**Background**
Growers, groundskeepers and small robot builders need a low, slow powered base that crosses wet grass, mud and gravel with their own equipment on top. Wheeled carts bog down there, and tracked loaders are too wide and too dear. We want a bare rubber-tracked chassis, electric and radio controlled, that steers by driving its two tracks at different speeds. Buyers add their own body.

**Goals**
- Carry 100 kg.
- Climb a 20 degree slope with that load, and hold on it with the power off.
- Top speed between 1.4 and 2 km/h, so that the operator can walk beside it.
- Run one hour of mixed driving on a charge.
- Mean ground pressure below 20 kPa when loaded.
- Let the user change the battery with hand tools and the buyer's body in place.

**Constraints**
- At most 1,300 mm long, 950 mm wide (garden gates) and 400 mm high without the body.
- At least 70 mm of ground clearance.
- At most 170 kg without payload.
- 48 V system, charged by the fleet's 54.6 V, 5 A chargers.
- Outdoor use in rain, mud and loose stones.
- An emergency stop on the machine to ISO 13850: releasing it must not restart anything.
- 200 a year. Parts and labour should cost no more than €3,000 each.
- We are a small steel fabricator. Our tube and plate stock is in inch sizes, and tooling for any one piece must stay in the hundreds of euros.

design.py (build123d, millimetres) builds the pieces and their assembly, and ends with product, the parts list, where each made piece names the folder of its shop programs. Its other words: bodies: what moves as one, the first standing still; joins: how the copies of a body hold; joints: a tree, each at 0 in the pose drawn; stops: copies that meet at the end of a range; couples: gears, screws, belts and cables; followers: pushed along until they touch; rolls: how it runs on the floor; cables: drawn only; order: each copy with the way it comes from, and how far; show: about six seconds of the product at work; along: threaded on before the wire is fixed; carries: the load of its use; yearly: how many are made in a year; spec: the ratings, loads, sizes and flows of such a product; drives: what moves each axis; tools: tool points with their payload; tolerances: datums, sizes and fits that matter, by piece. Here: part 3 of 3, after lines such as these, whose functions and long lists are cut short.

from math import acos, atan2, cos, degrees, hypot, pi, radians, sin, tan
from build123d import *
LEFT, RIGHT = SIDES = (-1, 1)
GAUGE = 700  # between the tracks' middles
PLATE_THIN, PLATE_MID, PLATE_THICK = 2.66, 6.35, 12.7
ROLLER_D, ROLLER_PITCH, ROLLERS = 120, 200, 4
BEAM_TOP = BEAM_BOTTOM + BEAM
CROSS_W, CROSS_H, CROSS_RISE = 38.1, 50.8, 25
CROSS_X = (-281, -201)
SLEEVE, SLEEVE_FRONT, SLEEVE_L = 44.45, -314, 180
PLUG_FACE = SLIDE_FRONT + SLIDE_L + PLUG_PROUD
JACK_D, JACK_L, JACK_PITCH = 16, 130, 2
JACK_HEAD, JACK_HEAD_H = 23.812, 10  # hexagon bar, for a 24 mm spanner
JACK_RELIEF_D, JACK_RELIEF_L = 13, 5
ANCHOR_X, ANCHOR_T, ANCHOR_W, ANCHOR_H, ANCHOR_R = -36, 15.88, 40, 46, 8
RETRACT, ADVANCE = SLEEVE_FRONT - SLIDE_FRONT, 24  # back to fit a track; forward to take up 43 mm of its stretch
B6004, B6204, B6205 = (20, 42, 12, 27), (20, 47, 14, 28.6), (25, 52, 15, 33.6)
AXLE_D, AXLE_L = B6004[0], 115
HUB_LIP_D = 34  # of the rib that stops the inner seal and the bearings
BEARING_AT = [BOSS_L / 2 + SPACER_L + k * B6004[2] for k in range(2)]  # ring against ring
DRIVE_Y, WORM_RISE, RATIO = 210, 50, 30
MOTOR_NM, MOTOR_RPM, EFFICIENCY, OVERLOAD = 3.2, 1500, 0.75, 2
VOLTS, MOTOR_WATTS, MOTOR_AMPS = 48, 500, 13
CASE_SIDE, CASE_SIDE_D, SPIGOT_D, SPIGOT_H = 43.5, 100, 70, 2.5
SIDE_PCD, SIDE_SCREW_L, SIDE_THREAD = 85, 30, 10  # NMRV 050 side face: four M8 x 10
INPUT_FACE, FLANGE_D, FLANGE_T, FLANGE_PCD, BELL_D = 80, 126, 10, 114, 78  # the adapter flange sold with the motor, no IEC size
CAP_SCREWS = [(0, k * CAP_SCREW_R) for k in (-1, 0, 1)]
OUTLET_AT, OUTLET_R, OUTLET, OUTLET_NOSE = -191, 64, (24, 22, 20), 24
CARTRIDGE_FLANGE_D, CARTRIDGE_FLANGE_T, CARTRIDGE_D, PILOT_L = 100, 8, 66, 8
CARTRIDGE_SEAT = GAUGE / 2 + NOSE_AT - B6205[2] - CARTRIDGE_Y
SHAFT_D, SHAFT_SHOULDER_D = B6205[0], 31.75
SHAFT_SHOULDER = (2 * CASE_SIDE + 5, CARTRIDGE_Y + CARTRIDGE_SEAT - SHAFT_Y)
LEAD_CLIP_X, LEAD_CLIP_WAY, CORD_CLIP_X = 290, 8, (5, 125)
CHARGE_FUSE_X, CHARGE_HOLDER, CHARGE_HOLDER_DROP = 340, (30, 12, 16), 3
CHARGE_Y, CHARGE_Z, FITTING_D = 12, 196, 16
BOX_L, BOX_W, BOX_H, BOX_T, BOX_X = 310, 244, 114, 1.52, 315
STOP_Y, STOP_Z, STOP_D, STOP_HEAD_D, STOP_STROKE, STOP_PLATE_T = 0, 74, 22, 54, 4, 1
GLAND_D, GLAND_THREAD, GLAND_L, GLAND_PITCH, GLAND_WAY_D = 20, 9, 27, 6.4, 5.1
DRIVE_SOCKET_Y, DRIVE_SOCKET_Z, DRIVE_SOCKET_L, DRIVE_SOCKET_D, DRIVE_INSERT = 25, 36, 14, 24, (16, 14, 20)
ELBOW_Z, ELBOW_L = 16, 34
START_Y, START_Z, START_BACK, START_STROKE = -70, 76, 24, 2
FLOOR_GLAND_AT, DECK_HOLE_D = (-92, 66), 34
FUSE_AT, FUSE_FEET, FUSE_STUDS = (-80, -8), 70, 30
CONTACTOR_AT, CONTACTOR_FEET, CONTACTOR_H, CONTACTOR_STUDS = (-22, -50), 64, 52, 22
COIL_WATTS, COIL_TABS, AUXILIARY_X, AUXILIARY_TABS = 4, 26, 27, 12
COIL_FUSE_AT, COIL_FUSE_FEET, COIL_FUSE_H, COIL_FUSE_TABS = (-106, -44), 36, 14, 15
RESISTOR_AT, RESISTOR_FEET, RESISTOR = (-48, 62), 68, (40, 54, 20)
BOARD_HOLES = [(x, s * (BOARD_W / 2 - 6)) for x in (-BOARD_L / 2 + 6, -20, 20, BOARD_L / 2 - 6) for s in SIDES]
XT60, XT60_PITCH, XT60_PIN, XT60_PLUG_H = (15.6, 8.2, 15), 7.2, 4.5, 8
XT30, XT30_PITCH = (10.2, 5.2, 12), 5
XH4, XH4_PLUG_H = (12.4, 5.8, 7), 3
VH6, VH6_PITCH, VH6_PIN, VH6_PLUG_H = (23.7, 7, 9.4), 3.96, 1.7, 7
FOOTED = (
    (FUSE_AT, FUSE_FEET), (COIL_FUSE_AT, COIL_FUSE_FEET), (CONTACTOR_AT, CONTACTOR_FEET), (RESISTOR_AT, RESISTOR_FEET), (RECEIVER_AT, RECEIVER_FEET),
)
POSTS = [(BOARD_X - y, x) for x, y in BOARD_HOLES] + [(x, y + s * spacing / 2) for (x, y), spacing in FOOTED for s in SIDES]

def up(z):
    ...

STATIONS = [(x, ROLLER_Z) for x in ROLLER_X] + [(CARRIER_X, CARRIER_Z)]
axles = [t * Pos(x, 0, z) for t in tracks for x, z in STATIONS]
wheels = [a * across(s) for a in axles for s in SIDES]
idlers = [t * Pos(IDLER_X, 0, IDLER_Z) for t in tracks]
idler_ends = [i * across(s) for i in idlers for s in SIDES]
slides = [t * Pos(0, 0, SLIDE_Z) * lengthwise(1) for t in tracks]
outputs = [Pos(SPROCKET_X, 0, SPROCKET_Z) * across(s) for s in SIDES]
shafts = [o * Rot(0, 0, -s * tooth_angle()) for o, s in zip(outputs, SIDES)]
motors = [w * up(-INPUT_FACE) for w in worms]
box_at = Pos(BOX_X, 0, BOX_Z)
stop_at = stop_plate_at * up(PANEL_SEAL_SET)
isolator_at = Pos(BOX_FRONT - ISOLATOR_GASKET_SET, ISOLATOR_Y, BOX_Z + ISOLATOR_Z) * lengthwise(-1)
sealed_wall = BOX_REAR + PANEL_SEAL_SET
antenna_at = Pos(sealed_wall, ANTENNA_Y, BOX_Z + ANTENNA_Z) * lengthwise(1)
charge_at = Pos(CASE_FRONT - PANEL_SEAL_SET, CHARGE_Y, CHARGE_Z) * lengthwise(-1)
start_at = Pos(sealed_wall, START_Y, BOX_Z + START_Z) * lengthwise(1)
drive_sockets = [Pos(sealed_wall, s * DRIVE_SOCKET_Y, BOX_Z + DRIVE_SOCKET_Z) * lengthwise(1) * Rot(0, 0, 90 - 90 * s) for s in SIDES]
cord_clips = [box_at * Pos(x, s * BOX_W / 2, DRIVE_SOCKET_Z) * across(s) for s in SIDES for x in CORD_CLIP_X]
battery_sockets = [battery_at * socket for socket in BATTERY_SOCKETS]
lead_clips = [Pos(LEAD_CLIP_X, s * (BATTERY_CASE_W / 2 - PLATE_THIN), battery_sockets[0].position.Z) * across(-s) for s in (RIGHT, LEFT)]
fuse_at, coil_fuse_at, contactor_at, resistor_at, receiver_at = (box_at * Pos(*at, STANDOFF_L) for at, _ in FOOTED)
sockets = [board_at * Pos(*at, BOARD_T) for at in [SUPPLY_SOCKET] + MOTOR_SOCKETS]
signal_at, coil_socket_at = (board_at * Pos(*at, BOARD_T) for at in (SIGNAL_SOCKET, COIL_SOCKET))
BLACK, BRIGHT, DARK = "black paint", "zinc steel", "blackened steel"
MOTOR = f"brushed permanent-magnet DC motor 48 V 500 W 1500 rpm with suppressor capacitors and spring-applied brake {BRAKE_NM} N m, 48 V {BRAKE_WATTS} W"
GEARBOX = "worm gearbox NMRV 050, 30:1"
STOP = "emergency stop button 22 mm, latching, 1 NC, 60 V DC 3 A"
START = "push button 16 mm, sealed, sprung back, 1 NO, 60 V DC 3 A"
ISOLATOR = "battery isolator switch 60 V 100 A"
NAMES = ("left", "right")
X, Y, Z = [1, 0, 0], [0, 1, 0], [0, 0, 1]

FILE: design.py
def made(name, material="mild steel S235", finish=BLACK, **more):
    return {name: {"folder": name.lower().replace(" ", "_"), "material": material, "finish": finish, **more}}


def bought(name, what, finish=None, material=None, grams=None, **more):
    return {name: {k: v for k, v in dict(bought=what, finish=finish, material=material, grams=grams, **more).items() if v is not None}}


def thread(d, pitch, start, end, male=False):
    return {"male": male, "d": d, "pitch": pitch, "from": list(start), "to": list(end)}


def bolt_circle(d):
    return [(p.position.X, p.position.Y) for p in PolarLocations(d / 2, 4, 45)]


def one(name, k=0):
    return f"{name}-{k + 1}"


def some(name, count, k=0):
    """The kth set of so many copies."""
    return [one(name, k * count + i) for i in range(count)]


def way(place, sign=1):
    return [round(sign * v, 6) for v in Plane(place).z_dir]


def point(place):
    return [round(v, 3) for v in place.position]


def put(names, direction=None, travel=40, **more):
    step = {"put": [names] if isinstance(names, str) else names, **more}
    return step if direction is None else {**step, "from": list(direction), "travel": travel}


def group(name, steps, direction=None, travel=40, **more):
    return [{"group": name, "steps": steps}, put("@" + name, direction, travel, **more)]


def seat(d, z, size):
    return {"at": [-d / 2, 0, z], "size": size, "ra": 1.6}


def toward(axis, sign):
    return [sign * v for v in axis]


pieces = {
    **made("Side beam"), **made("Beam cap"), **made("Roller cheek"), **made("Axle boss"), **made("Tensioner sleeve"),
    **made("Screw anchor", threads=[thread(JACK_D, JACK_PITCH, (0, 0, 0), (0, 0, ANCHOR_T))]),
    **made("Cross tube"), **made("Cross cap"), **made("Rear tube"), **made("End plate"), **made("Gearbox plate", "structural steel S355"), **made("Gusset"),
    **made("Battery case"), **made("Deck"), **made("Battery door"), **made("Door frame"), **made("Door gasket", "foam", "black foam"),
    **made("Battery rail"), **made("Battery stop"), **made("Battery tray"),
    **made("Roller axle", "steel C45", DARK), **made("Roller wheel", "cast iron"),
    **made("Bearing spacer", "free-cutting steel 11SMnPb30", DARK), **made("Seal collar", "free-cutting steel 11SMnPb30", DARK),
    **made("Idler fork", "cast steel"), **made("Slide tube"), **made("Slide plug"),
    **made("Tension screw", "free-cutting steel 11SMnPb30", DARK, threads=[thread(JACK_D, JACK_PITCH, (0, 0, -JACK_RELIEF_L), (0, 0, -JACK_L), True)]),
    **made("Idler", "cast iron"), **made("Idler axle", "steel C45", DARK), **made("Idler spacer", "free-cutting steel 11SMnPb30", DARK),
    **made("Sprocket", "ductile iron"), **made("End washer", "free-cutting steel 11SMnPb30"),
    **made("Drive shaft", "steel C45", DARK), **made("Bearing housing", "cast iron"),
    **made("Control box", "steel DC01", "#dfe2da paint"), **made("Box lid", "steel DC01", "#dfe2da paint"),
    **made("Lid gasket", "foam", "black foam"), **made("Driver board", "FR4", "green"), **made("Isolator gasket", "foam", "black foam"),
    **bought("Track", "rubber track 130 x 60 x 42, endless belt with steel cores and cords", "#2c2d30 rubber", "rubber NR", 17000),
    # All three sizes are sealed and greased for life (2RS); each is drawn as two rings, without balls
    **bought("Roller bearing inner", "BEARING 6004"), **bought("Roller bearing outer", "BEARING 6004"),
    **bought("Idler bearing inner", "BEARING 6204"), **bought("Idler bearing outer", "BEARING 6204"),
    **bought("Shaft bearing inner", "BEARING 6205"), **bought("Shaft bearing outer", "BEARING 6205"),
    **bought("Roller circlip", "circlip DIN 472 42 x 1.75", DARK, "spring steel", flexible=True),
    **bought("Idler circlip", "circlip DIN 472 47 x 1.75", DARK, "spring steel", flexible=True),
    **bought("Shaft circlip", "circlip DIN 472 52 x 2", DARK, "spring steel", flexible=True),
    **bought("Roller seal", "shaft seal DIN 3760 25 x 42 x 7", "black rubber", "rubber NBR", 11),
    **bought("Idler seal", "shaft seal DIN 3760 25 x 52 x 7", "black rubber", "rubber NBR", 18),

    **bought("Shaft seal", "shaft seal DIN 3760 40 x 52 x 7", "black rubber", "rubber NBR", 12),
    **bought("Gearbox key", "parallel key DIN 6885 A 8 x 7 x 63", "steel", "steel C45"),
    **bought("Sprocket key", "parallel key DIN 6885 A 8 x 7 x 32", "steel", "steel C45"),
    **bought("Roller bolt, thread lock", "ISO4017 M10x25", DARK), **bought("Idler bolt, thread lock", "ISO4017 M10x25", DARK),
    **bought("Sprocket bolt, thread lock", "ISO4017 M10x25", DARK),
    **bought("Lock nut", "ISO4035 M16", DARK),
    # These are set with thread lock too, as are the screws inside the box.
    **bought("Gearbox screw", "ISO4762 M8x30", DARK), **bought("Motor screw", "ISO4762 M6x16", BRIGHT),
    **bought("Gearbox case", GEARBOX, "#c9ced4 paint", "aluminium A380", 1500, threads=(
        [thread(8, 1.25, (x, s * CASE_SIDE, z), (x, s * (CASE_SIDE - SIDE_THREAD), z)) for s in SIDES for x, z in bolt_circle(SIDE_PCD)]
        + [thread(6, 1, (-INPUT_FACE, y, WORM_RISE + z), (FLANGE_T - INPUT_FACE, y, WORM_RISE + z)) for y, z in bolt_circle(FLANGE_PCD)])),
    **bought("Gearbox breather", GEARBOX, "brass", "brass C360", 12),
    **bought("Gearbox worm", GEARBOX, "steel", "case-hardening steel 16MnCr5", 460),
    **bought("Gearbox wheel", GEARBOX, "bronze", "phosphor bronze", 1050),
    **bought("Gearbox worm bearing", GEARBOX, "steel", "bearing steel 100Cr6", 80),
    **bought("Gearbox wheel bearing", GEARBOX, "steel", "bearing steel 100Cr6", 190),
    **bought("Gearbox input seal", GEARBOX, "black rubber", "rubber NBR", 11),
    **bought("Gearbox output seal", GEARBOX, "black rubber", "rubber NBR", 22),
    **bought("Motor barrel", MOTOR, "#1b2456 paint", "mild steel S235", 1770),
    **bought("Motor flange", MOTOR, "aluminium", "aluminium A380", 400),
    **bought("Motor seam ring", MOTOR, "aluminium", "aluminium A380", 10),
    **bought("Motor end shield", MOTOR, "aluminium", "aluminium A380", 190),
    **bought("Motor brake", MOTOR, BRIGHT, "mild steel S235", 800),
    **bought("Motor brake disc", MOTOR, "dark grey", "phenolic laminate", 30),
    **bought("Motor cap", MOTOR, BLACK, "aluminium A380", 160),
    **bought("Motor cap screw", MOTOR, BRIGHT, "mild steel S235"),
    **bought("Motor magnet", MOTOR, "dark grey", "ferrite", 390),
    **bought("Motor brush", MOTOR, "dark grey", "graphite", 8),
    **bought("Motor bearing", MOTOR, "steel", "bearing steel 100Cr6", 65),
    **bought("Motor armature", MOTOR, "copper", "electrical steel M400-50A", 2850),
    **bought("Lid nut", "CLINCH M4"), **bought("Isolator nut", "CLINCH M4"), **bought("Standoff", "STANDOFF M4x10"),
    **bought("Deck nut", "CLINCH M6"), **bought("Door nut", "STANDOFF M6x6"),
    **bought("Lid screw, thread lock", "ISO7380 M4x8"), **bought("Isolator screw", "ISO7380 M4x25", DARK),
    **bought("Board screw", "ISO7380 M4x10"), **bought("Foot screw", "ISO7380 M4x10"),
    **bought("Box screw, thread lock", "ISO7380 M6x10"), **bought("Door screw, thread lock", "ISO7380 M6x10", DARK),
    **bought("Battery stud", "STUD M6x16"), **bought("Battery nut", "ISO7040 M6"),
    **bought("Battery", "lithium-ion battery pack 48 V 20 Ah in an aluminium case, with protection board (BMS, 60 A) and thermistor",
             "#2456a6 paint", "aluminium 5052-H32", 6500),
    **bought("Charge fuse holder", "in-line ATO blade fuse holder 80 V 20 A, self-adhesive", "black plastic", "PA6", 8),
    **bought("Charge fuse", "ATO blade fuse 80 V 7.5 A", "#7a4a26 plastic", "PA6", 1),
    **bought("Lead clip", "self-adhesive cable clip 20 x 20", "black plastic", "ABS", 2),
    **bought("Charging socket", "capped charging socket 60 V 5 A, 2 poles, M16", "black plastic", "PA6", 20,
             threads=[thread(FITTING_D, 1.5, (0, 0, 0), (0, 0, -12), True)]),
    **bought("Antenna", "2.4 GHz puck antenna, M16", "black plastic", "ASA", 25, threads=[thread(FITTING_D, 1.5, (0, 0, 0), (0, 0, -12), True)]),
    **bought("Panel seal", "flat sealing washer 16 x 22 x 1.5", "black rubber", "rubber NBR"),
    **bought("Socket seal", "flat sealing washer 20 x 26 x 1.5", "black rubber", "rubber NBR"),
    **bought("Panel nut", "lock nut M16 x 1.5", "nickel", "brass C360", threads=[thread(FITTING_D, 1.5, (0, 0, 0), (0, 0, 5))]),
    **bought("Cable gland", "cable gland M20 x 1.5 with a sealing insert for two leads of 4 to 5 mm", "black plastic", "PA6", 12,
             threads=[thread(GLAND_D, 1.5, (0, 0, 0), (0, 0, -GLAND_THREAD), True)]),
    **bought("Drive socket", "panel socket M20, IP67, 4 poles, 30 A, keyed", "black plastic", "PA6", 22,
             threads=[thread(GLAND_D, 1.5, (0, 0, 0), (0, 0, -DRIVE_SOCKET_L), True)]),
    **bought("Drive plug", "elbow cable plug, IP67, 4 poles, 30 A, keyed, with bayonet ring", "black plastic", "PA6", 35),
    **bought("Start button", START, "black plastic", "PA6", 12, threads=[thread(FITTING_D, 1.5, (0, 0, 0), (0, 0, -12), True)]),
    **bought("Start button head", START, "#2f9a4a plastic", "PA6", 1),
    **bought("Gland nut", "lock nut M20 x 1.5", "nickel", "brass C360", threads=[thread(GLAND_D, 1.5, (0, 0, 0), (0, 0, 5))]),
    **bought("Stop button", STOP, "black plastic", "PA6", 40, threads=[thread(STOP_D, 1.5, (0, 0, 0), (0, 0, -14), True)]),
    **bought("Stop button head", STOP, "#c0302a plastic", "PA6", 20),
    **bought("Stop button plate", "self-adhesive legend plate 48 x 22 for an emergency stop", "#e3c21c plastic", "PC", 3),
    **bought("Stop button seal", "flat sealing washer 22 x 28 x 1.5", "black rubber", "rubber EPDM"),
    **bought("Stop button nut", "panel nut M22 x 1.5", "black plastic", "PA6", 3, threads=[thread(STOP_D, 1.5, (0, 0, 0), (0, 0, 6))]),
    **bought("Isolator switch", ISOLATOR, "black plastic", "PA6-GF30", 150),
    **bought("Isolator knob", ISOLATOR, "#d4452c plastic", "PA6", 25),
    **bought("Fuse holder", "MIDI fuse holder 70 V 125 A", "black plastic", "PA6-GF30", 35,
             threads=[thread(5, 0.8, (0, s * FUSE_STUDS / 2, 12), (0, s * FUSE_STUDS / 2, 22), True) for s in SIDES]),
    **bought("Fuse", "MIDI fuse 70 V 60 A", "#d9b521 plastic", "PA6", 5), **bought("Fuse nut", "ISO4032 M5"),
    **bought("Coil fuse holder", "ATO blade fuse holder 80 V 20 A", "black plastic", "PA6", 10),
    **bought("Coil fuse", "ATO blade fuse 80 V 2 A", "grey plastic", "PA6", 1),
    **bought("Contactor", f"DC contactor 100 A, 48 V {COIL_WATTS} W coil with suppressor diode, auxiliary contact 1 NO 2 A", "black plastic", "PA6-GF30", 190),
    **bought("Precharge resistor", "aluminium-cased resistor 68 ohm, rated 50 W, 0.1 W in use", "aluminium", "aluminium 6063-T6", 70),
    **bought("Radio receiver", "2.4 GHz radio receiver 5 V 0.5 W, 2 channels, fail-safe", "dark grey plastic", "ABS", 20),
    # The inlet is male and the outlets are female, so that the battery's plug fits no outlet and no motor's plug the inlet.
    **bought("Power socket", "XT60 board connector 60 A, male", "#e3b51c plastic", "PA6", 4),
    **bought("Power plug", "XT60 cable plug 60 A, female", "#e3b51c plastic", "PA6", 4),
    **bought("Motor socket", "XT60 board connector 60 A, female", "black plastic", "PA6", 4),
    **bought("Motor plug", "XT60 cable plug 60 A, male", "black plastic", "PA6", 4),
    **bought("Coil socket", "JST VH board connector, 6 pins, 10 A", "white plastic", "PA6", 2),
    **bought("Coil plug", "JST VH cable plug, 6 pins, 10 A", "white plastic", "PA6", 2),
    **bought("Charging plug", "XT30 cable plug 30 A", "#e3b51c plastic", "PA6", 2),
    **bought("Signal socket", "JST XH board connector, 4 pins", "white plastic", "PA6", 1),
    **bought("Signal plug", "JST XH cable plug, 4 pins", "white plastic", "PA6", 1),
}

bodies, joints, joins, couples, stops, followers, drives, order = {"frame": [one("Side beam")]}, [], [], [], [], [], [], []


def hinge(name, on, members, place, axis=Y, **more):
    bodies[name] = members
    joints.append({"name": name, "type": "hinge", "on": on, "moves": name, "at": point(place), "axis": axis, **more})


def join(how, hub, *others):
    joins.extend([other, hub, how] for other in others)


# The frame is MIG welded in a jig: first each side, then the sides to the cross members.
# Each anchor is tapped loose, and is welded on a threaded mandrel that lies in the sleeve.
# After the last weld, before coating, a 36 mm square drift is passed through each sleeve, and a slide is tried over its whole travel.
for k, s in enumerate(SIDES):
    beam, stations = one("Side beam", k), range(k * len(STATIONS), (k + 1) * len(STATIONS))
    steps = [put(beam)]
    for a in stations:
        boss, pair = one("Axle boss", a), some("Roller cheek", 2, a)
        join("weld", boss, *pair)
        join("weld", beam, *pair)
        steps += group(f"bracket {a + 1}", [put(boss)] + [put(c, toward(Y, w)) for c, w in zip(pair, SIDES)], toward(Z, 1 if a == stations[-1] else -1))
    steps += [put(c, toward(X, w)) for c, w in zip(some("Beam cap", 2, k), SIDES)] + [put(one("Tensioner sleeve", k), Z), put(one("Screw anchor", k), Z)]
    join("weld", beam, *some("Beam cap", 2, k), one("Tensioner sleeve", k), one("Screw anchor", k), one("Rear tube"), one("End plate", k))
    join("weld", one("Tensioner sleeve", k), *some("Cross tube", 2))
    joins += [[cap, cross, "weld"] for cap, cross in zip(some("Cross cap", 2, k), some("Cross tube", 2))]
    join("weld", one("Rear tube"), one("Gearbox plate", k), one("Gusset", k), one("End plate", k))
    join("weld", one("Gearbox plate", k), one("Gusset", k))
    order.append({"group": f"{NAMES[k]} side", "steps": steps})
join("weld", one("Rear tube"), one("Battery case"), one("Deck"))
join("weld", one("Battery case"), one("Deck"), one("Door frame"), one("Battery stop"), *some("Battery rail", 2))
join("weld", one("Deck"), one("Door frame"))
join("press", one("Door frame"), *some("Door nut", 4))
join("press", one("Deck"), *some("Deck nut", 4))
order += [put(one("Rear tube"))] + [put(one("Gearbox plate", k), toward(Y, s), 130) for k, s in enumerate(SIDES)] + [put(some("Gusset", 2), X, 70)]
steps = [put(one("Battery case")), put(some("Battery rail", 2), Z, 130), put(one("Battery stop"), Z, 130)]
steps += group("door frame", [put(one("Door frame")), put(some("Door nut", 4), toward(X, -1), 10)], X)
order += group("battery case", steps, toward(Z, -1), 50)
order += group("deck", [put(one("Deck")), put(some("Deck nut", 4), toward(Z, -1), 10)], Z)
order += [put(f"@{NAMES[k]} side", toward(Z, -1), 100) for k in range(2)]
order += [put(some("Cross tube", 2), Z)] + [put([one("End plate", k), *some("Cross cap", 2, k)], toward(Y, s)) for k, s in enumerate(SIDES)]

# Rollers: each wheel turns on two sealed bearings between two lip seals; the inner rings are clamped to the boss through the axle.
# Each pressed ring has its stop: the hub's rib, the first bearing's outer ring, or the circlip.
order.append(put(some("Roller axle", len(axles)), Y, 120))
for w, place in enumerate(wheels):
    k, station, out = w // (2 * len(STATIONS)), w // 2 % len(STATIONS), way(place)
    name = f"{NAMES[k]} {'carrier roller' if station == ROLLERS else f'roller {station + 1}'} {'outer' if w % 2 == k else 'inner'}"
    wheel, inner, outer = one("Roller wheel", w), some("Roller bearing inner", 2, w), some("Roller bearing outer", 2, w)
    seals, inward = some("Roller seal", 2, w), way(place, -1)
    hinge(name, "frame", [wheel, *outer, one("Roller circlip", w), *seals], place)
    join("press", wheel, *outer, *seals)  # a seal's interference is in its rubber coat, which is drawn at the bore's size
    couples.append({"follows": name, "drive": f"{NAMES[k]} sprocket", "between": [wheel, one("Sprocket", k)], "belt": one("Track", k)})
    order += group(name, [put(wheel), put([inner[0], outer[0]], out, 45), put([inner[1], outer[1]], out), put(one("Roller circlip", w), out),
        put(seals[1], out), put(seals[0], inward), put(one("Bearing spacer", w), inward)], out, 45)
    order += [put(one("Seal collar", w), out), put(one("Roller bolt, thread lock", w), out)]

for k, s in enumerate(SIDES):
    side, out = NAMES[k], toward(Y, s)
    fork, slide, plug, screw, idler, track = (one(n, k) for n in ("Idler fork", "Slide tube", "Slide plug", "Tension screw", "Idler", "Track"))
    inner, outer, spacers, seals, bolts = (some(f"Idler {n}", 2, k) for n in ("bearing inner", "bearing outer", "spacer", "seal", "bolt, thread lock"))
    axle, clip, washers = one("Idler axle", k), one("Idler circlip", k), some("End washer", 2, k)

    # Tensioner: turned out of its anchor, the screw pushes the slide forward; the track's pull keeps the slide on its head.
    # Slide and bore are both coated, and go together with waterproof grease; with the track off, the slide draws out to be greased again.
    # The lock nut is slackened for this and jammed on the anchor again; it is listed with the frame
    bodies[f"{side} slide"], bodies[f"{side} tension screw"] = [fork, slide, plug, axle, *inner, *spacers, *washers, *bolts], [screw]
    anchor, free = one("Screw anchor", k), ANCHOR_X - PLUG_FACE - JACK_HEAD_H
    joints += [
        {"name": f"{side} tension screw", "type": "screw", "on": "frame", "moves": f"{side} tension screw",
            "at": point(slides[k] * up(ANCHOR_X)), "axis": X, "pitch": JACK_PITCH,
         "range": [-ADVANCE * 360 / JACK_PITCH, free * 360 / JACK_PITCH], "holds_by": [one("Lock nut", k), anchor]},
        {"name": f"{side} slide", "type": "slide", "on": "frame", "moves": f"{side} slide",
            "at": point(slides[k] * up(SLEEVE_FRONT)), "axis": X, "range": [-ADVANCE, RETRACT]},
    ]
    followers.append({"joint": f"{side} slide", "between": [plug, screw], "toward": 1})
    stops += [{"joint": f"{side} slide", "at": RETRACT, "between": [fork, one("Tensioner sleeve", k)]},
        {"joint": f"{side} tension screw", "at": free * 360 / JACK_PITCH, "between": [screw, anchor]}]
    hinge(f"{side} idler", f"{side} slide", [idler, *outer, clip, *seals], idlers[k])
    couples.append({"follows": f"{side} idler", "drive": f"{side} sprocket", "between": [idler, one("Sprocket", k)], "belt": track})
    join("weld", slide, fork, plug)
    join("press", idler, *outer, *seals)
    steps = [put(idler), put([inner[0], outer[0]], Y, 50), put([inner[1], outer[1]], Y), put(clip, Y)]
    steps += [put(c, toward(Y, w)) for pair in (seals, spacers) for c, w in zip(pair, SIDES)]
    steps = [put(slide), put(plug, X), put(fork, toward(X, -1))] + group(f"{side} idler", steps, toward(X, -1), 110) + [put(axle, out, 100)]
    steps += [put(c, toward(Y, w)) for pair in (washers, bolts) for c, w in zip(pair, SIDES)]
    order += [put(screw, toward(X, -1), 70), put(one("Lock nut", k), path=[toward(X, 42), toward(Z, 60)])]
    order += group(f"{side} slide", steps, toward(X, -1), 240)

    # Drive: armature, key, worm, wheel, key, shaft, key, sprocket, track.
    sprocket, shaft, housing, washer = one("Sprocket", k), one("Drive shaft", k), one("Bearing housing", k), one("End washer", len(idler_ends) + k)
    armature, worm, wheel = (one(n, k) for n in ("Motor armature", "Gearbox worm", "Gearbox wheel"))
    turning = [one(n, k) for n in ("Gearbox key", "Sprocket key", "Shaft bearing inner", "Sprocket bolt, thread lock")]
    hinge(f"{side} sprocket", "frame", [sprocket, shaft, wheel, washer, *turning], outputs[k] * up(GAUGE / 2))
    hinge(f"{side} motor", "frame", [armature, worm, one("Motor brake disc", k)], motors[k], X)
    couples.append({"follows": f"{side} motor", "drive": f"{side} sprocket", "ratio": RATIO, "between": [worm, wheel], "unit": True})
    rated = MOTOR_NM * RATIO * EFFICIENCY
    drives.append({"joint": f"{side} sprocket", "by": [one("Motor barrel", k), armature], "rated": rated,
        "peak": OVERLOAD * rated, "speed": 6 * MOTOR_RPM / RATIO, "brake": True})
    join("press", housing, one("Shaft seal", k))
    join("press", shaft, one("Shaft bearing inner", k), *turning[:2])
    gearbox = [one(f"Gearbox {n}", k) for n in ("case", "breather", "worm", "wheel", "input seal")]
    gearbox += [c for n in ("worm bearing", "wheel bearing", "output seal") for c in some(f"Gearbox {n}", 2, k)]
    motor = [one(f"Motor {n}", k) for n in ("barrel", "flange", "seam ring", "end shield", "brake", "brake disc", "cap", "armature")]
    motor += [c for n in ("magnet", "brush", "bearing") for c in some(f"Motor {n}", 2, k)] + some("Motor cap screw", len(CAP_SCREWS), k)
    order += group(f"{side} drive", [put(gearbox), put(motor, toward(X, -1)), put(some("Motor screw", 4, k), toward(X, -1), 20)],
        path=[toward(Y, -4 * s), toward(Z, 150)])
    steps = [put(housing), put(one("Shaft circlip", 2 * k), out), put([one("Shaft bearing inner", k), one("Shaft bearing outer", k)], out),
        put(one("Shaft circlip", 2 * k + 1), out), put(shaft, toward(Y, -s), 120)]
    radial = way(shafts[k] * Rot(0, 90, 0))
    steps += [put(turning[0], radial, 60), put(turning[1], path=[toward(radial, 5), toward(out, 50)]), put(one("Shaft seal", k), out, 50)]
    order += group(f"{side} shaft", steps, out, 120)
    order += [put(some("Gearbox screw", 4, k), out), put(sprocket, out, 50), put(washer, out), put(one("Sprocket bolt, thread lock", k), out)]

# The control box is built up on the bench.
box, board = one("Control box"), one("Driver board")
join("press", box, *some("Lid nut", 4), *some("Isolator nut", 4), *some("Standoff", len(POSTS)))
join("glue", one("Box lid"), one("Lid gasket"))
join("glue", one("Battery door"), one("Door gasket"))
clips = some("Lead clip", len(lead_clips) + len(cord_clips))
join("glue", one("Battery case"), *clips[:len(lead_clips)], one("Charge fuse holder"))
join("glue", box, *clips[len(lead_clips):], one("Stop button plate"))
join("press", one("Battery tray"), *some("Battery stud", 4))
board_sockets, board_plugs = ([one(f"Power {n}"), *some(f"Motor {n}", 2), one(f"Signal {n}"), one(f"Coil {n}")] for n in ("socket", "plug"))
join("solder", board, *board_sockets)
joins += [[plug, socket, "press"] for plug, socket in zip(board_plugs + some("Drive plug", 2), board_sockets + some("Drive socket", 2))]
join("press", one("Battery"), one("Power plug", 1), one("Charging plug"))
join("press", one("Coil fuse holder"), one("Coil fuse"))
join("press", one("Charge fuse holder"), one("Charge fuse"))
bodies["start button"] = [one("Start button head")]
joints.append({"name": "start button", "type": "slide", "on": "frame", "moves": "start button", "at": point(start_at),
    "axis": [-1, 0, 0], "range": [0, START_STROKE], "holds_by": "hand"})
bodies["stop button"] = [one("Stop button head")]
joints.append({"name": "stop button", "type": "slide", "on": "frame", "moves": "stop button", "at": point(stop_at),
    "axis": [-1, 0, 0], "range": [0, STOP_STROKE], "holds_by": [one("Stop button head"), one("Stop button")]})
hinge("isolator", "frame", [one("Isolator knob")], isolator_at, X, range=[0, 90], holds_by=[one("Isolator knob"), one("Isolator switch")])
front, back, down = toward(X, -1), X, toward(Z, -1)
steps = [put(box), put(some("Standoff", len(POSTS)), down, 15), put(some("Lid nut", 2, 0), back, 10), put(some("Lid nut", 2, 1), front, 10)]
steps += [put(one("Stop button plate"), back), put(one("Stop button seal"), back), put(one("Isolator gasket"), front)]
steps += [put(some("Isolator nut", 4), back, 10), put([one("Isolator switch"), one("Isolator knob")], front), put(some("Isolator screw", 4), front, 30)]
steps += [put([one("Panel seal"), one("Panel seal", 2), *some("Socket seal", 2)], back), put(one("Antenna"), back), put(one("Panel nut"), front, 20)]
steps += [put(one("Cable gland"), Z), put(one("Gland nut", 2), down, 12)]
steps += [put(clip, way(place)) for clip, place in zip(clips[len(lead_clips):], cord_clips)]
steps += [put([one(n) for n in ("Fuse holder", "Coil fuse holder", "Contactor", "Precharge resistor", "Radio receiver")], Z, 130)]
steps += [put(some("Foot screw", 2 * len(FOOTED)), Z), put([one("Fuse"), one("Coil fuse")], Z), put(some("Fuse nut", 2), Z)]
steps += group("driver", [put(board), put(board_sockets, Z)], Z, 130) + [put(some("Board screw", len(BOARD_HOLES)), Z)]
steps += [put(some("Drive socket", 2), back), put(some("Gland nut", 2), front, 20)]
steps += [put([one("Start button"), one("Start button head")], back), put(one("Panel nut", 2), front, 35)]
steps += [put([one("Stop button"), one("Stop button head")], back, 60), put(one("Stop button nut"), front, 55)]
order += [put(clip, path=[toward(way(place), 40), toward(X, 120)]) for clip, place in zip(clips, lead_clips)]
order += group("charge fuse", [put(one("Charge fuse holder")), put(one("Charge fuse"), Z)], path=[toward(Y, 40), toward(X, 120)])
order += [put(one("Panel seal", 1), front), put(one("Charging socket"), front), put(one("Panel nut", 1), path=[toward(X, 20), toward(Z, -40), toward(X, 250)])]
order += group("control box", steps, Z, 130) + [put(some("Box screw, thread lock", 4), Z), put(board_plugs, Z), put(some("Drive plug", 2), back)]
# The pack is changed from behind: four door screws, two plugs, and a pull on the tray's handle.
order += group("pack", [put(one("Battery tray")), put(some("Battery stud", 4), down, 20), put(one("Battery"), Z, 90), put(some("Battery nut", 4), Z, 80)], back, 260)
order += [put([one("Power plug", 1), one("Charging plug")], back, 60)]
order += group("door", [put(one("Battery door")), put(one("Door gasket"), front)], path=[toward(X, 10), toward(Z, -10), toward(X, 150)])
order += [put(some("Door screw, thread lock", 4), back, 20)]
order += group("lid", [put(one("Box lid")), put(one("Lid gasket"), down)], Z)
order += [put(some("Lid screw, thread lock", 2, 0), front, 15), put(some("Lid screw, thread lock", 2, 1), back, 15)]
order += [put(one("Track", k), in_place="wound") for k in range(2)]


def lead(d, colour, *corners):
    """A wire through corners in the control box's coordinates, bent at three and a half diameters."""
    corners = [box_at.position + Vector(c) for c in corners]
    runs = [(b - a).normalized() for a, b in zip(corners, corners[1:])]
    through = [(corners[0], runs[0])]
    for corner, before, after in zip(corners[1:], runs, runs[1:]):
        reach = 3.5 * d * tan(radians(before.get_angle(after)) / 2)
        through += [(corner - before * reach, before), (corner + after * reach, after)]
    through.append((corners[-1], runs[-1]))
    return {"d": d, "finish": f"{colour} plastic", "through": [["frame", [round(v, 2) for v in at], [round(v, 4) for v in run]] for at, run in through]}


def arch(d, colour, start, height, end):
    """Up from one terminal, across at that height, and down on the other."""
    return lead(d, colour, start, (*start[:2], height), (*end[:2], height), end)


def in_box(place, x=0, y=0, z=0):
    return tuple((place * Pos(x, y, z)).position - box_at.position)


def to_battery(k, x, level, pole):
    """The corners of a lead from above the battery, along the case's wall through a clip, and into one pole of a plug."""
    y, (end, socket_y, z) = in_box(lead_clips[k], z=LEAD_CLIP_WAY)[1], in_box(battery_sockets[k], pole, 0, XT60_PLUG_H)
    return [(x, y, level), (x, y, z), (end + 20, y, z), (end + 20, socket_y, z), (end, socket_y, z)]


# Terminals and wire ways
MAIN_WIRE, MOTOR_WIRE, SMALL_WIRE, SIGNAL_CORD, MOTOR_CORD = 5, 4.2, 2, 3, 10
UNDER_DECK, LOW, MIDDLE, HIGH = -26, 48, 72, 94  # heights of runs
fuse_out, fuse_in = in_box(fuse_at, 0, -FUSE_STUDS / 2 - 2.5, 20), in_box(fuse_at, 0, FUSE_STUDS / 2, 22)
isolator_in, isolator_out, isolator_tap = in_box(isolator_at, 10, 0, -30), in_box(isolator_at, -10, 3, -25), in_box(isolator_at, -10, 0, -30)
contactor_in, contactor_out = (in_box(contactor_at, 0, s * CONTACTOR_STUDS / 2, CONTACTOR_H + 10) for s in SIDES)
contactor_tap = in_box(contactor_at, -3, CONTACTOR_STUDS / 2, CONTACTOR_H + 5)
coil_minus = in_box(contactor_at, -COIL_TABS / 2, 0, CONTACTOR_H + 6)
coil_plus, coil_tap = (in_box(contactor_at, COIL_TABS / 2, s * 1.2, CONTACTOR_H + 6) for s in SIDES)
hold_in, to_start, from_start, hold_out = (in_box(contactor_at, AUXILIARY_X, a * AUXILIARY_TABS / 2 + b * 1.2, CONTACTOR_H + 6) for a in SIDES for b in SIDES)
start_in, start_out = (in_box(start_at, s * 4, 0, -START_BACK - 6) for s in SIDES)
coil_fuse_in = in_box(coil_fuse_at, -COIL_FUSE_TABS / 2, 0, COIL_FUSE_H + 6)
to_resistor, to_stop = (in_box(coil_fuse_at, COIL_FUSE_TABS / 2, s * 1.2, COIL_FUSE_H + 6) for s in SIDES)
resistor_in, resistor_out = (in_box(resistor_at, s * 10, -RESISTOR[1] / 2, 12) for s in SIDES)
stop_in, stop_out = (in_box(stop_at, s * 5, 0, -48) for s in SIDES)
poles = [[in_box(socket, s * XT60_PITCH / 2, 0, XT60[2] + XT60_PLUG_H) for s in SIDES] for socket in sockets]
coil_return, armed, *brake_poles = (in_box(coil_socket_at, (k - 2.5) * VH6_PITCH, 0, VH6[2] + VH6_PLUG_H) for k in range(6))
radio_out, radio_in = in_box(receiver_at, 14, 0, 8), in_box(receiver_at, 0, -10, 15)
signal_in, aerial = in_box(signal_at, z=XH4[2] + XH4_PLUG_H), in_box(antenna_at, z=-12)
behind_stop, before_resistor, beside_contactor = stop_in[0] - 9, resistor_in[1] - 11, contactor_out[1] + 15

# 48 V, 53 A peak: battery (20 Ah, BMS 60 A) > XT60 > 60 A fuse > isolator > contactor > male XT60 inlet of the driver board, in 6 mm2.
# 48 V, 0.8 A at most: isolator > 2 A fuse > 68 ohm > driver board. Too little to drive on, it fills the board's 2820 uF (0.19 s) and feeds the controller.
# 48 V, 0.6 A, armed line: 2 A fuse > stop button (normally closed) > start button, bridged by the contactor's own auxiliary contact, in 0.75 mm2.
#     It feeds the contactor's coil and both brakes, each of which returns through a transistor on the board, and the controller's stop input.
#     Start: the board closes the contactor only once its capacitors have settled, 3 V or less under the battery, and both sticks are centred.
#     Stop: the button breaks the line, so the contactor drops, the springs set the brakes, and the controller opens the bridges.
#     Releasing the button starts nothing: the auxiliary contact has opened, and the line is dead until the start button is pressed.
# 12 V, 1 A from the board's step-down converter: its four gate drivers.
# 5 V, 0.5 A from the board's regulator: controller, current amplifiers and, through the 4-core cord, the radio receiver and its two channels.
# Motors, 13 A rated and 26 A peak each: one bridge each, set to give 45 V at most > female XT60 > 4 mm2 > drive socket in the rear wall > elbow plug > the motor's own cord.
#     Cord and plug stay on a motor that is changed. The worm drives have no encoder.
# Brakes, 0.25 A each: VH plug > the other two poles of each drive socket and cord. They are also set at rest, on loss of radio or power, and over 58 V.
#     3 N m against 0.9 N m a motor with the payload on 20 degrees: it stops from full speed in 0.3 s.
#     Meanwhile the motors give 53 V at most, under the suppressor's 64 V, so with the bridges open nothing flows back into the board.
# Charging, 54.6 V 5 A: socket > 7.5 A fuse beside the pack > XT30 > the battery's BMS, in 0.75 mm2.
# Ring lugs, tab receptacles and the nuts on the studs of isolator and contactor aren't drawn
cables = [
    lead(MAIN_WIRE, "red", fuse_out, (fuse_out[0], isolator_in[1], fuse_out[2]), isolator_in),
    arch(MAIN_WIRE, "red", isolator_out, HIGH, contactor_in),
    arch(MAIN_WIRE, "red", contactor_out, HIGH, poles[0][0]),
    lead(SMALL_WIRE, "red", isolator_tap, (coil_fuse_in[0], *isolator_tap[1:]), (coil_fuse_in[0], isolator_tap[1], LOW), (*coil_fuse_in[:2], LOW), coil_fuse_in),
    lead(SMALL_WIRE, "red", to_stop, (*to_stop[:2], LOW), (contactor_out[0], beside_contactor, LOW), (behind_stop, stop_in[1], LOW),
         (behind_stop, *stop_in[1:]), stop_in),
    lead(SMALL_WIRE, "red", stop_out, (behind_stop, *stop_out[1:]), (behind_stop, stop_out[1], HIGH), (*hold_in[:2], HIGH), hold_in),
    lead(SMALL_WIRE, "red", to_start, (*to_start[:2], START_Z), (100, start_in[1], START_Z), start_in),
    lead(SMALL_WIRE, "red", from_start, (*from_start[:2], START_Z), (100, start_out[1], START_Z), start_out),
    arch(SMALL_WIRE, "red", hold_out, START_Z, coil_plus),
    arch(SMALL_WIRE, "red", coil_tap, 82, armed),
    arch(SMALL_WIRE, "black", coil_minus, 88, coil_return),
    lead(SMALL_WIRE, "red", to_resistor, (*to_resistor[:2], 64), (resistor_in[0], before_resistor, 64), (resistor_in[0], before_resistor, resistor_in[2]), resistor_in),
    lead(SMALL_WIRE, "red", resistor_out, (resistor_out[0], before_resistor, resistor_out[2]), (resistor_out[0], before_resistor, contactor_tap[2]),
         (resistor_out[0], *contactor_tap[1:]), contactor_tap),
    lead(SIGNAL_CORD, "grey", radio_out, (22, *radio_out[1:]), (22, radio_out[1], 46), (*signal_in[:2], 46), signal_in),
    lead(SMALL_WIRE, "black", aerial, (*radio_in[:2], aerial[2]), radio_in),
]
for w, colour, terminal, height in zip(SIDES, ("red", "black"), (fuse_in, poles[0][1]), (54, 76)):
    x, y = FLOOR_GLAND_AT[0] + w * GLAND_PITCH / 2, FLOOR_GLAND_AT[1]
    down_to_battery = [(x, y, UNDER_DECK), *to_battery(0, x, UNDER_DECK, w * XT60_PITCH / 2)]
    cables.append(lead(MAIN_WIRE, colour, terminal, (*terminal[:2], height), (x, y, height), *down_to_battery))
    x, y, z = in_box(charge_at, w * XT30_PITCH / 2, 0, -12)
    turn = x + 20 - w * XT30_PITCH / 2
    corners = [(x, y, z), (turn, y, z), *to_battery(1, turn, z, -w * XT30_PITCH / 2)]
    if colour == "red":
        fuse_front, fuse_rear = ((CHARGE_FUSE_X - BOX_X + s * CHARGE_HOLDER[0] / 2, *corners[3][1:]) for s in SIDES)
        cables += [lead(SMALL_WIRE, colour, *corners[:4], fuse_front), lead(SMALL_WIRE, colour, fuse_rear, *corners[4:])]
    else:
        cables.append(lead(SMALL_WIRE, colour, *corners))
for k, s in enumerate(SIDES):
    outlet, elbow = in_box(motors[k], OUTLET_R, 0, OUTLET_AT + OUTLET_NOSE), in_box(drive_sockets[k], ELBOW_L, 0, DRIVE_SOCKET_L + ELBOW_Z)
    wall = (s * (BOX_W / 2 + LEAD_CLIP_WAY), DRIVE_SOCKET_Z)
    cables.append(lead(MOTOR_CORD, "black", outlet, (outlet[0] + 20, *outlet[1:]), (outlet[0] + 70, *wall), (elbow[0], *wall), elbow))
    back_of_socket = sealed_wall - BOX_X - DRIVE_SOCKET_L
    for w, colour, pole, brake_pole in zip(SIDES, ("red", "black"), poles[k + 1], brake_poles[k::2]):
        y, z = s * DRIVE_SOCKET_Y + w * XT60_PITCH / 2, DRIVE_SOCKET_Z + 4
        cables.append(lead(MOTOR_WIRE, colour, (back_of_socket, y, z), (122, y, z), (122, y, MIDDLE), (*pole[:2], MIDDLE), pole))
        lane, z = 115 + 4 * s + 2 * w, DRIVE_SOCKET_Z - 5
        cables.append(lead(SMALL_WIRE, colour, (back_of_socket, y, z), (lane, y, z), (lane, brake_pole[1], z), (lane, brake_pole[1], LOW), (*brake_pole[:2], LOW), brake_pole))

product = {
    "name": "Rubber track chassis, skid-steer mobile robot base",
    "yearly": 200,
    "pieces": pieces,
    "bodies": bodies,
    "joins": joins,
    "joints": joints,
    "couples": couples,
    "followers": followers,
    "stops": stops,
    "drives": drives,
    "rolls": {"along": [-1, 0, 0], "wheels": [[f"{side} sprocket", one("Sprocket", k)] for k, side in enumerate(NAMES)]},
    "tools": [{"on": one("Cross tube", 1), "at": [CROSS_X[1], 0, BEAM_TOP + SLEEVE + CROSS_RISE], "payload_kg": 100}],
    "carries": [{"on": some("Cross tube", 2), "newtons": 1000}],
    "cables": cables,
    # JS7 and js6 lie about the seats as drawn, with their interference, and so give N7 and k6.
    "tolerances": {
        "Roller wheel": {"datums": [[HUB_LIP_D / 2 + 2, 0, BEARING_AT[0]], [B6004[1] / 2, 0, BEARING_AT[1]]], "features": [seat(B6004[1], BEARING_AT[1], "JS7")]},
        "Idler": {"features": [seat(B6204[1], B6204[2] / 2, "JS7")]},
        "Bearing housing": {"datums": [[SIDE_PCD / 2, 0, 0], [SPIGOT_D / 2, 0, -PILOT_L / 2]],
            "features": [seat(B6205[1], CARTRIDGE_SEAT + 5, "H7"), seat(SPIGOT_D, -PILOT_L / 2, "h7")]},
        "Gearbox plate": {"features": [seat(SPIGOT_D, PLATE_THICK / 2, "H7")]},
        "Axle boss": {"features": [seat(AXLE_D, 0, "H7")]},
        "Roller axle": {"features": [seat(AXLE_D, 0, "h6")]},
        "Idler axle": {"features": [seat(AXLE_D, 0, "h6")]},
        "Drive shaft": {"features": [seat(SHAFT_D, SHAFT_SHOULDER[1] + 5, "js6")]},
        "Sprocket": {"features": [seat(SHAFT_D, 0, "H7")]},
    },
    "order": order,
    "show": [
        {"move": {"roll": 900}, "seconds": 2.5},
        {"move": {"roll": -300}, "seconds": 3},
        {"move": {"roll": 0}, "seconds": 1},
        {"move": {"stop button": STOP_STROKE}, "seconds": 0.3},
    ],
    "spec": {"grams": 135000, "volts": VOLTS, "watts": 2 * MOTOR_WATTS, "run_hours": 1, "use": "vehicle, outdoor"},
}
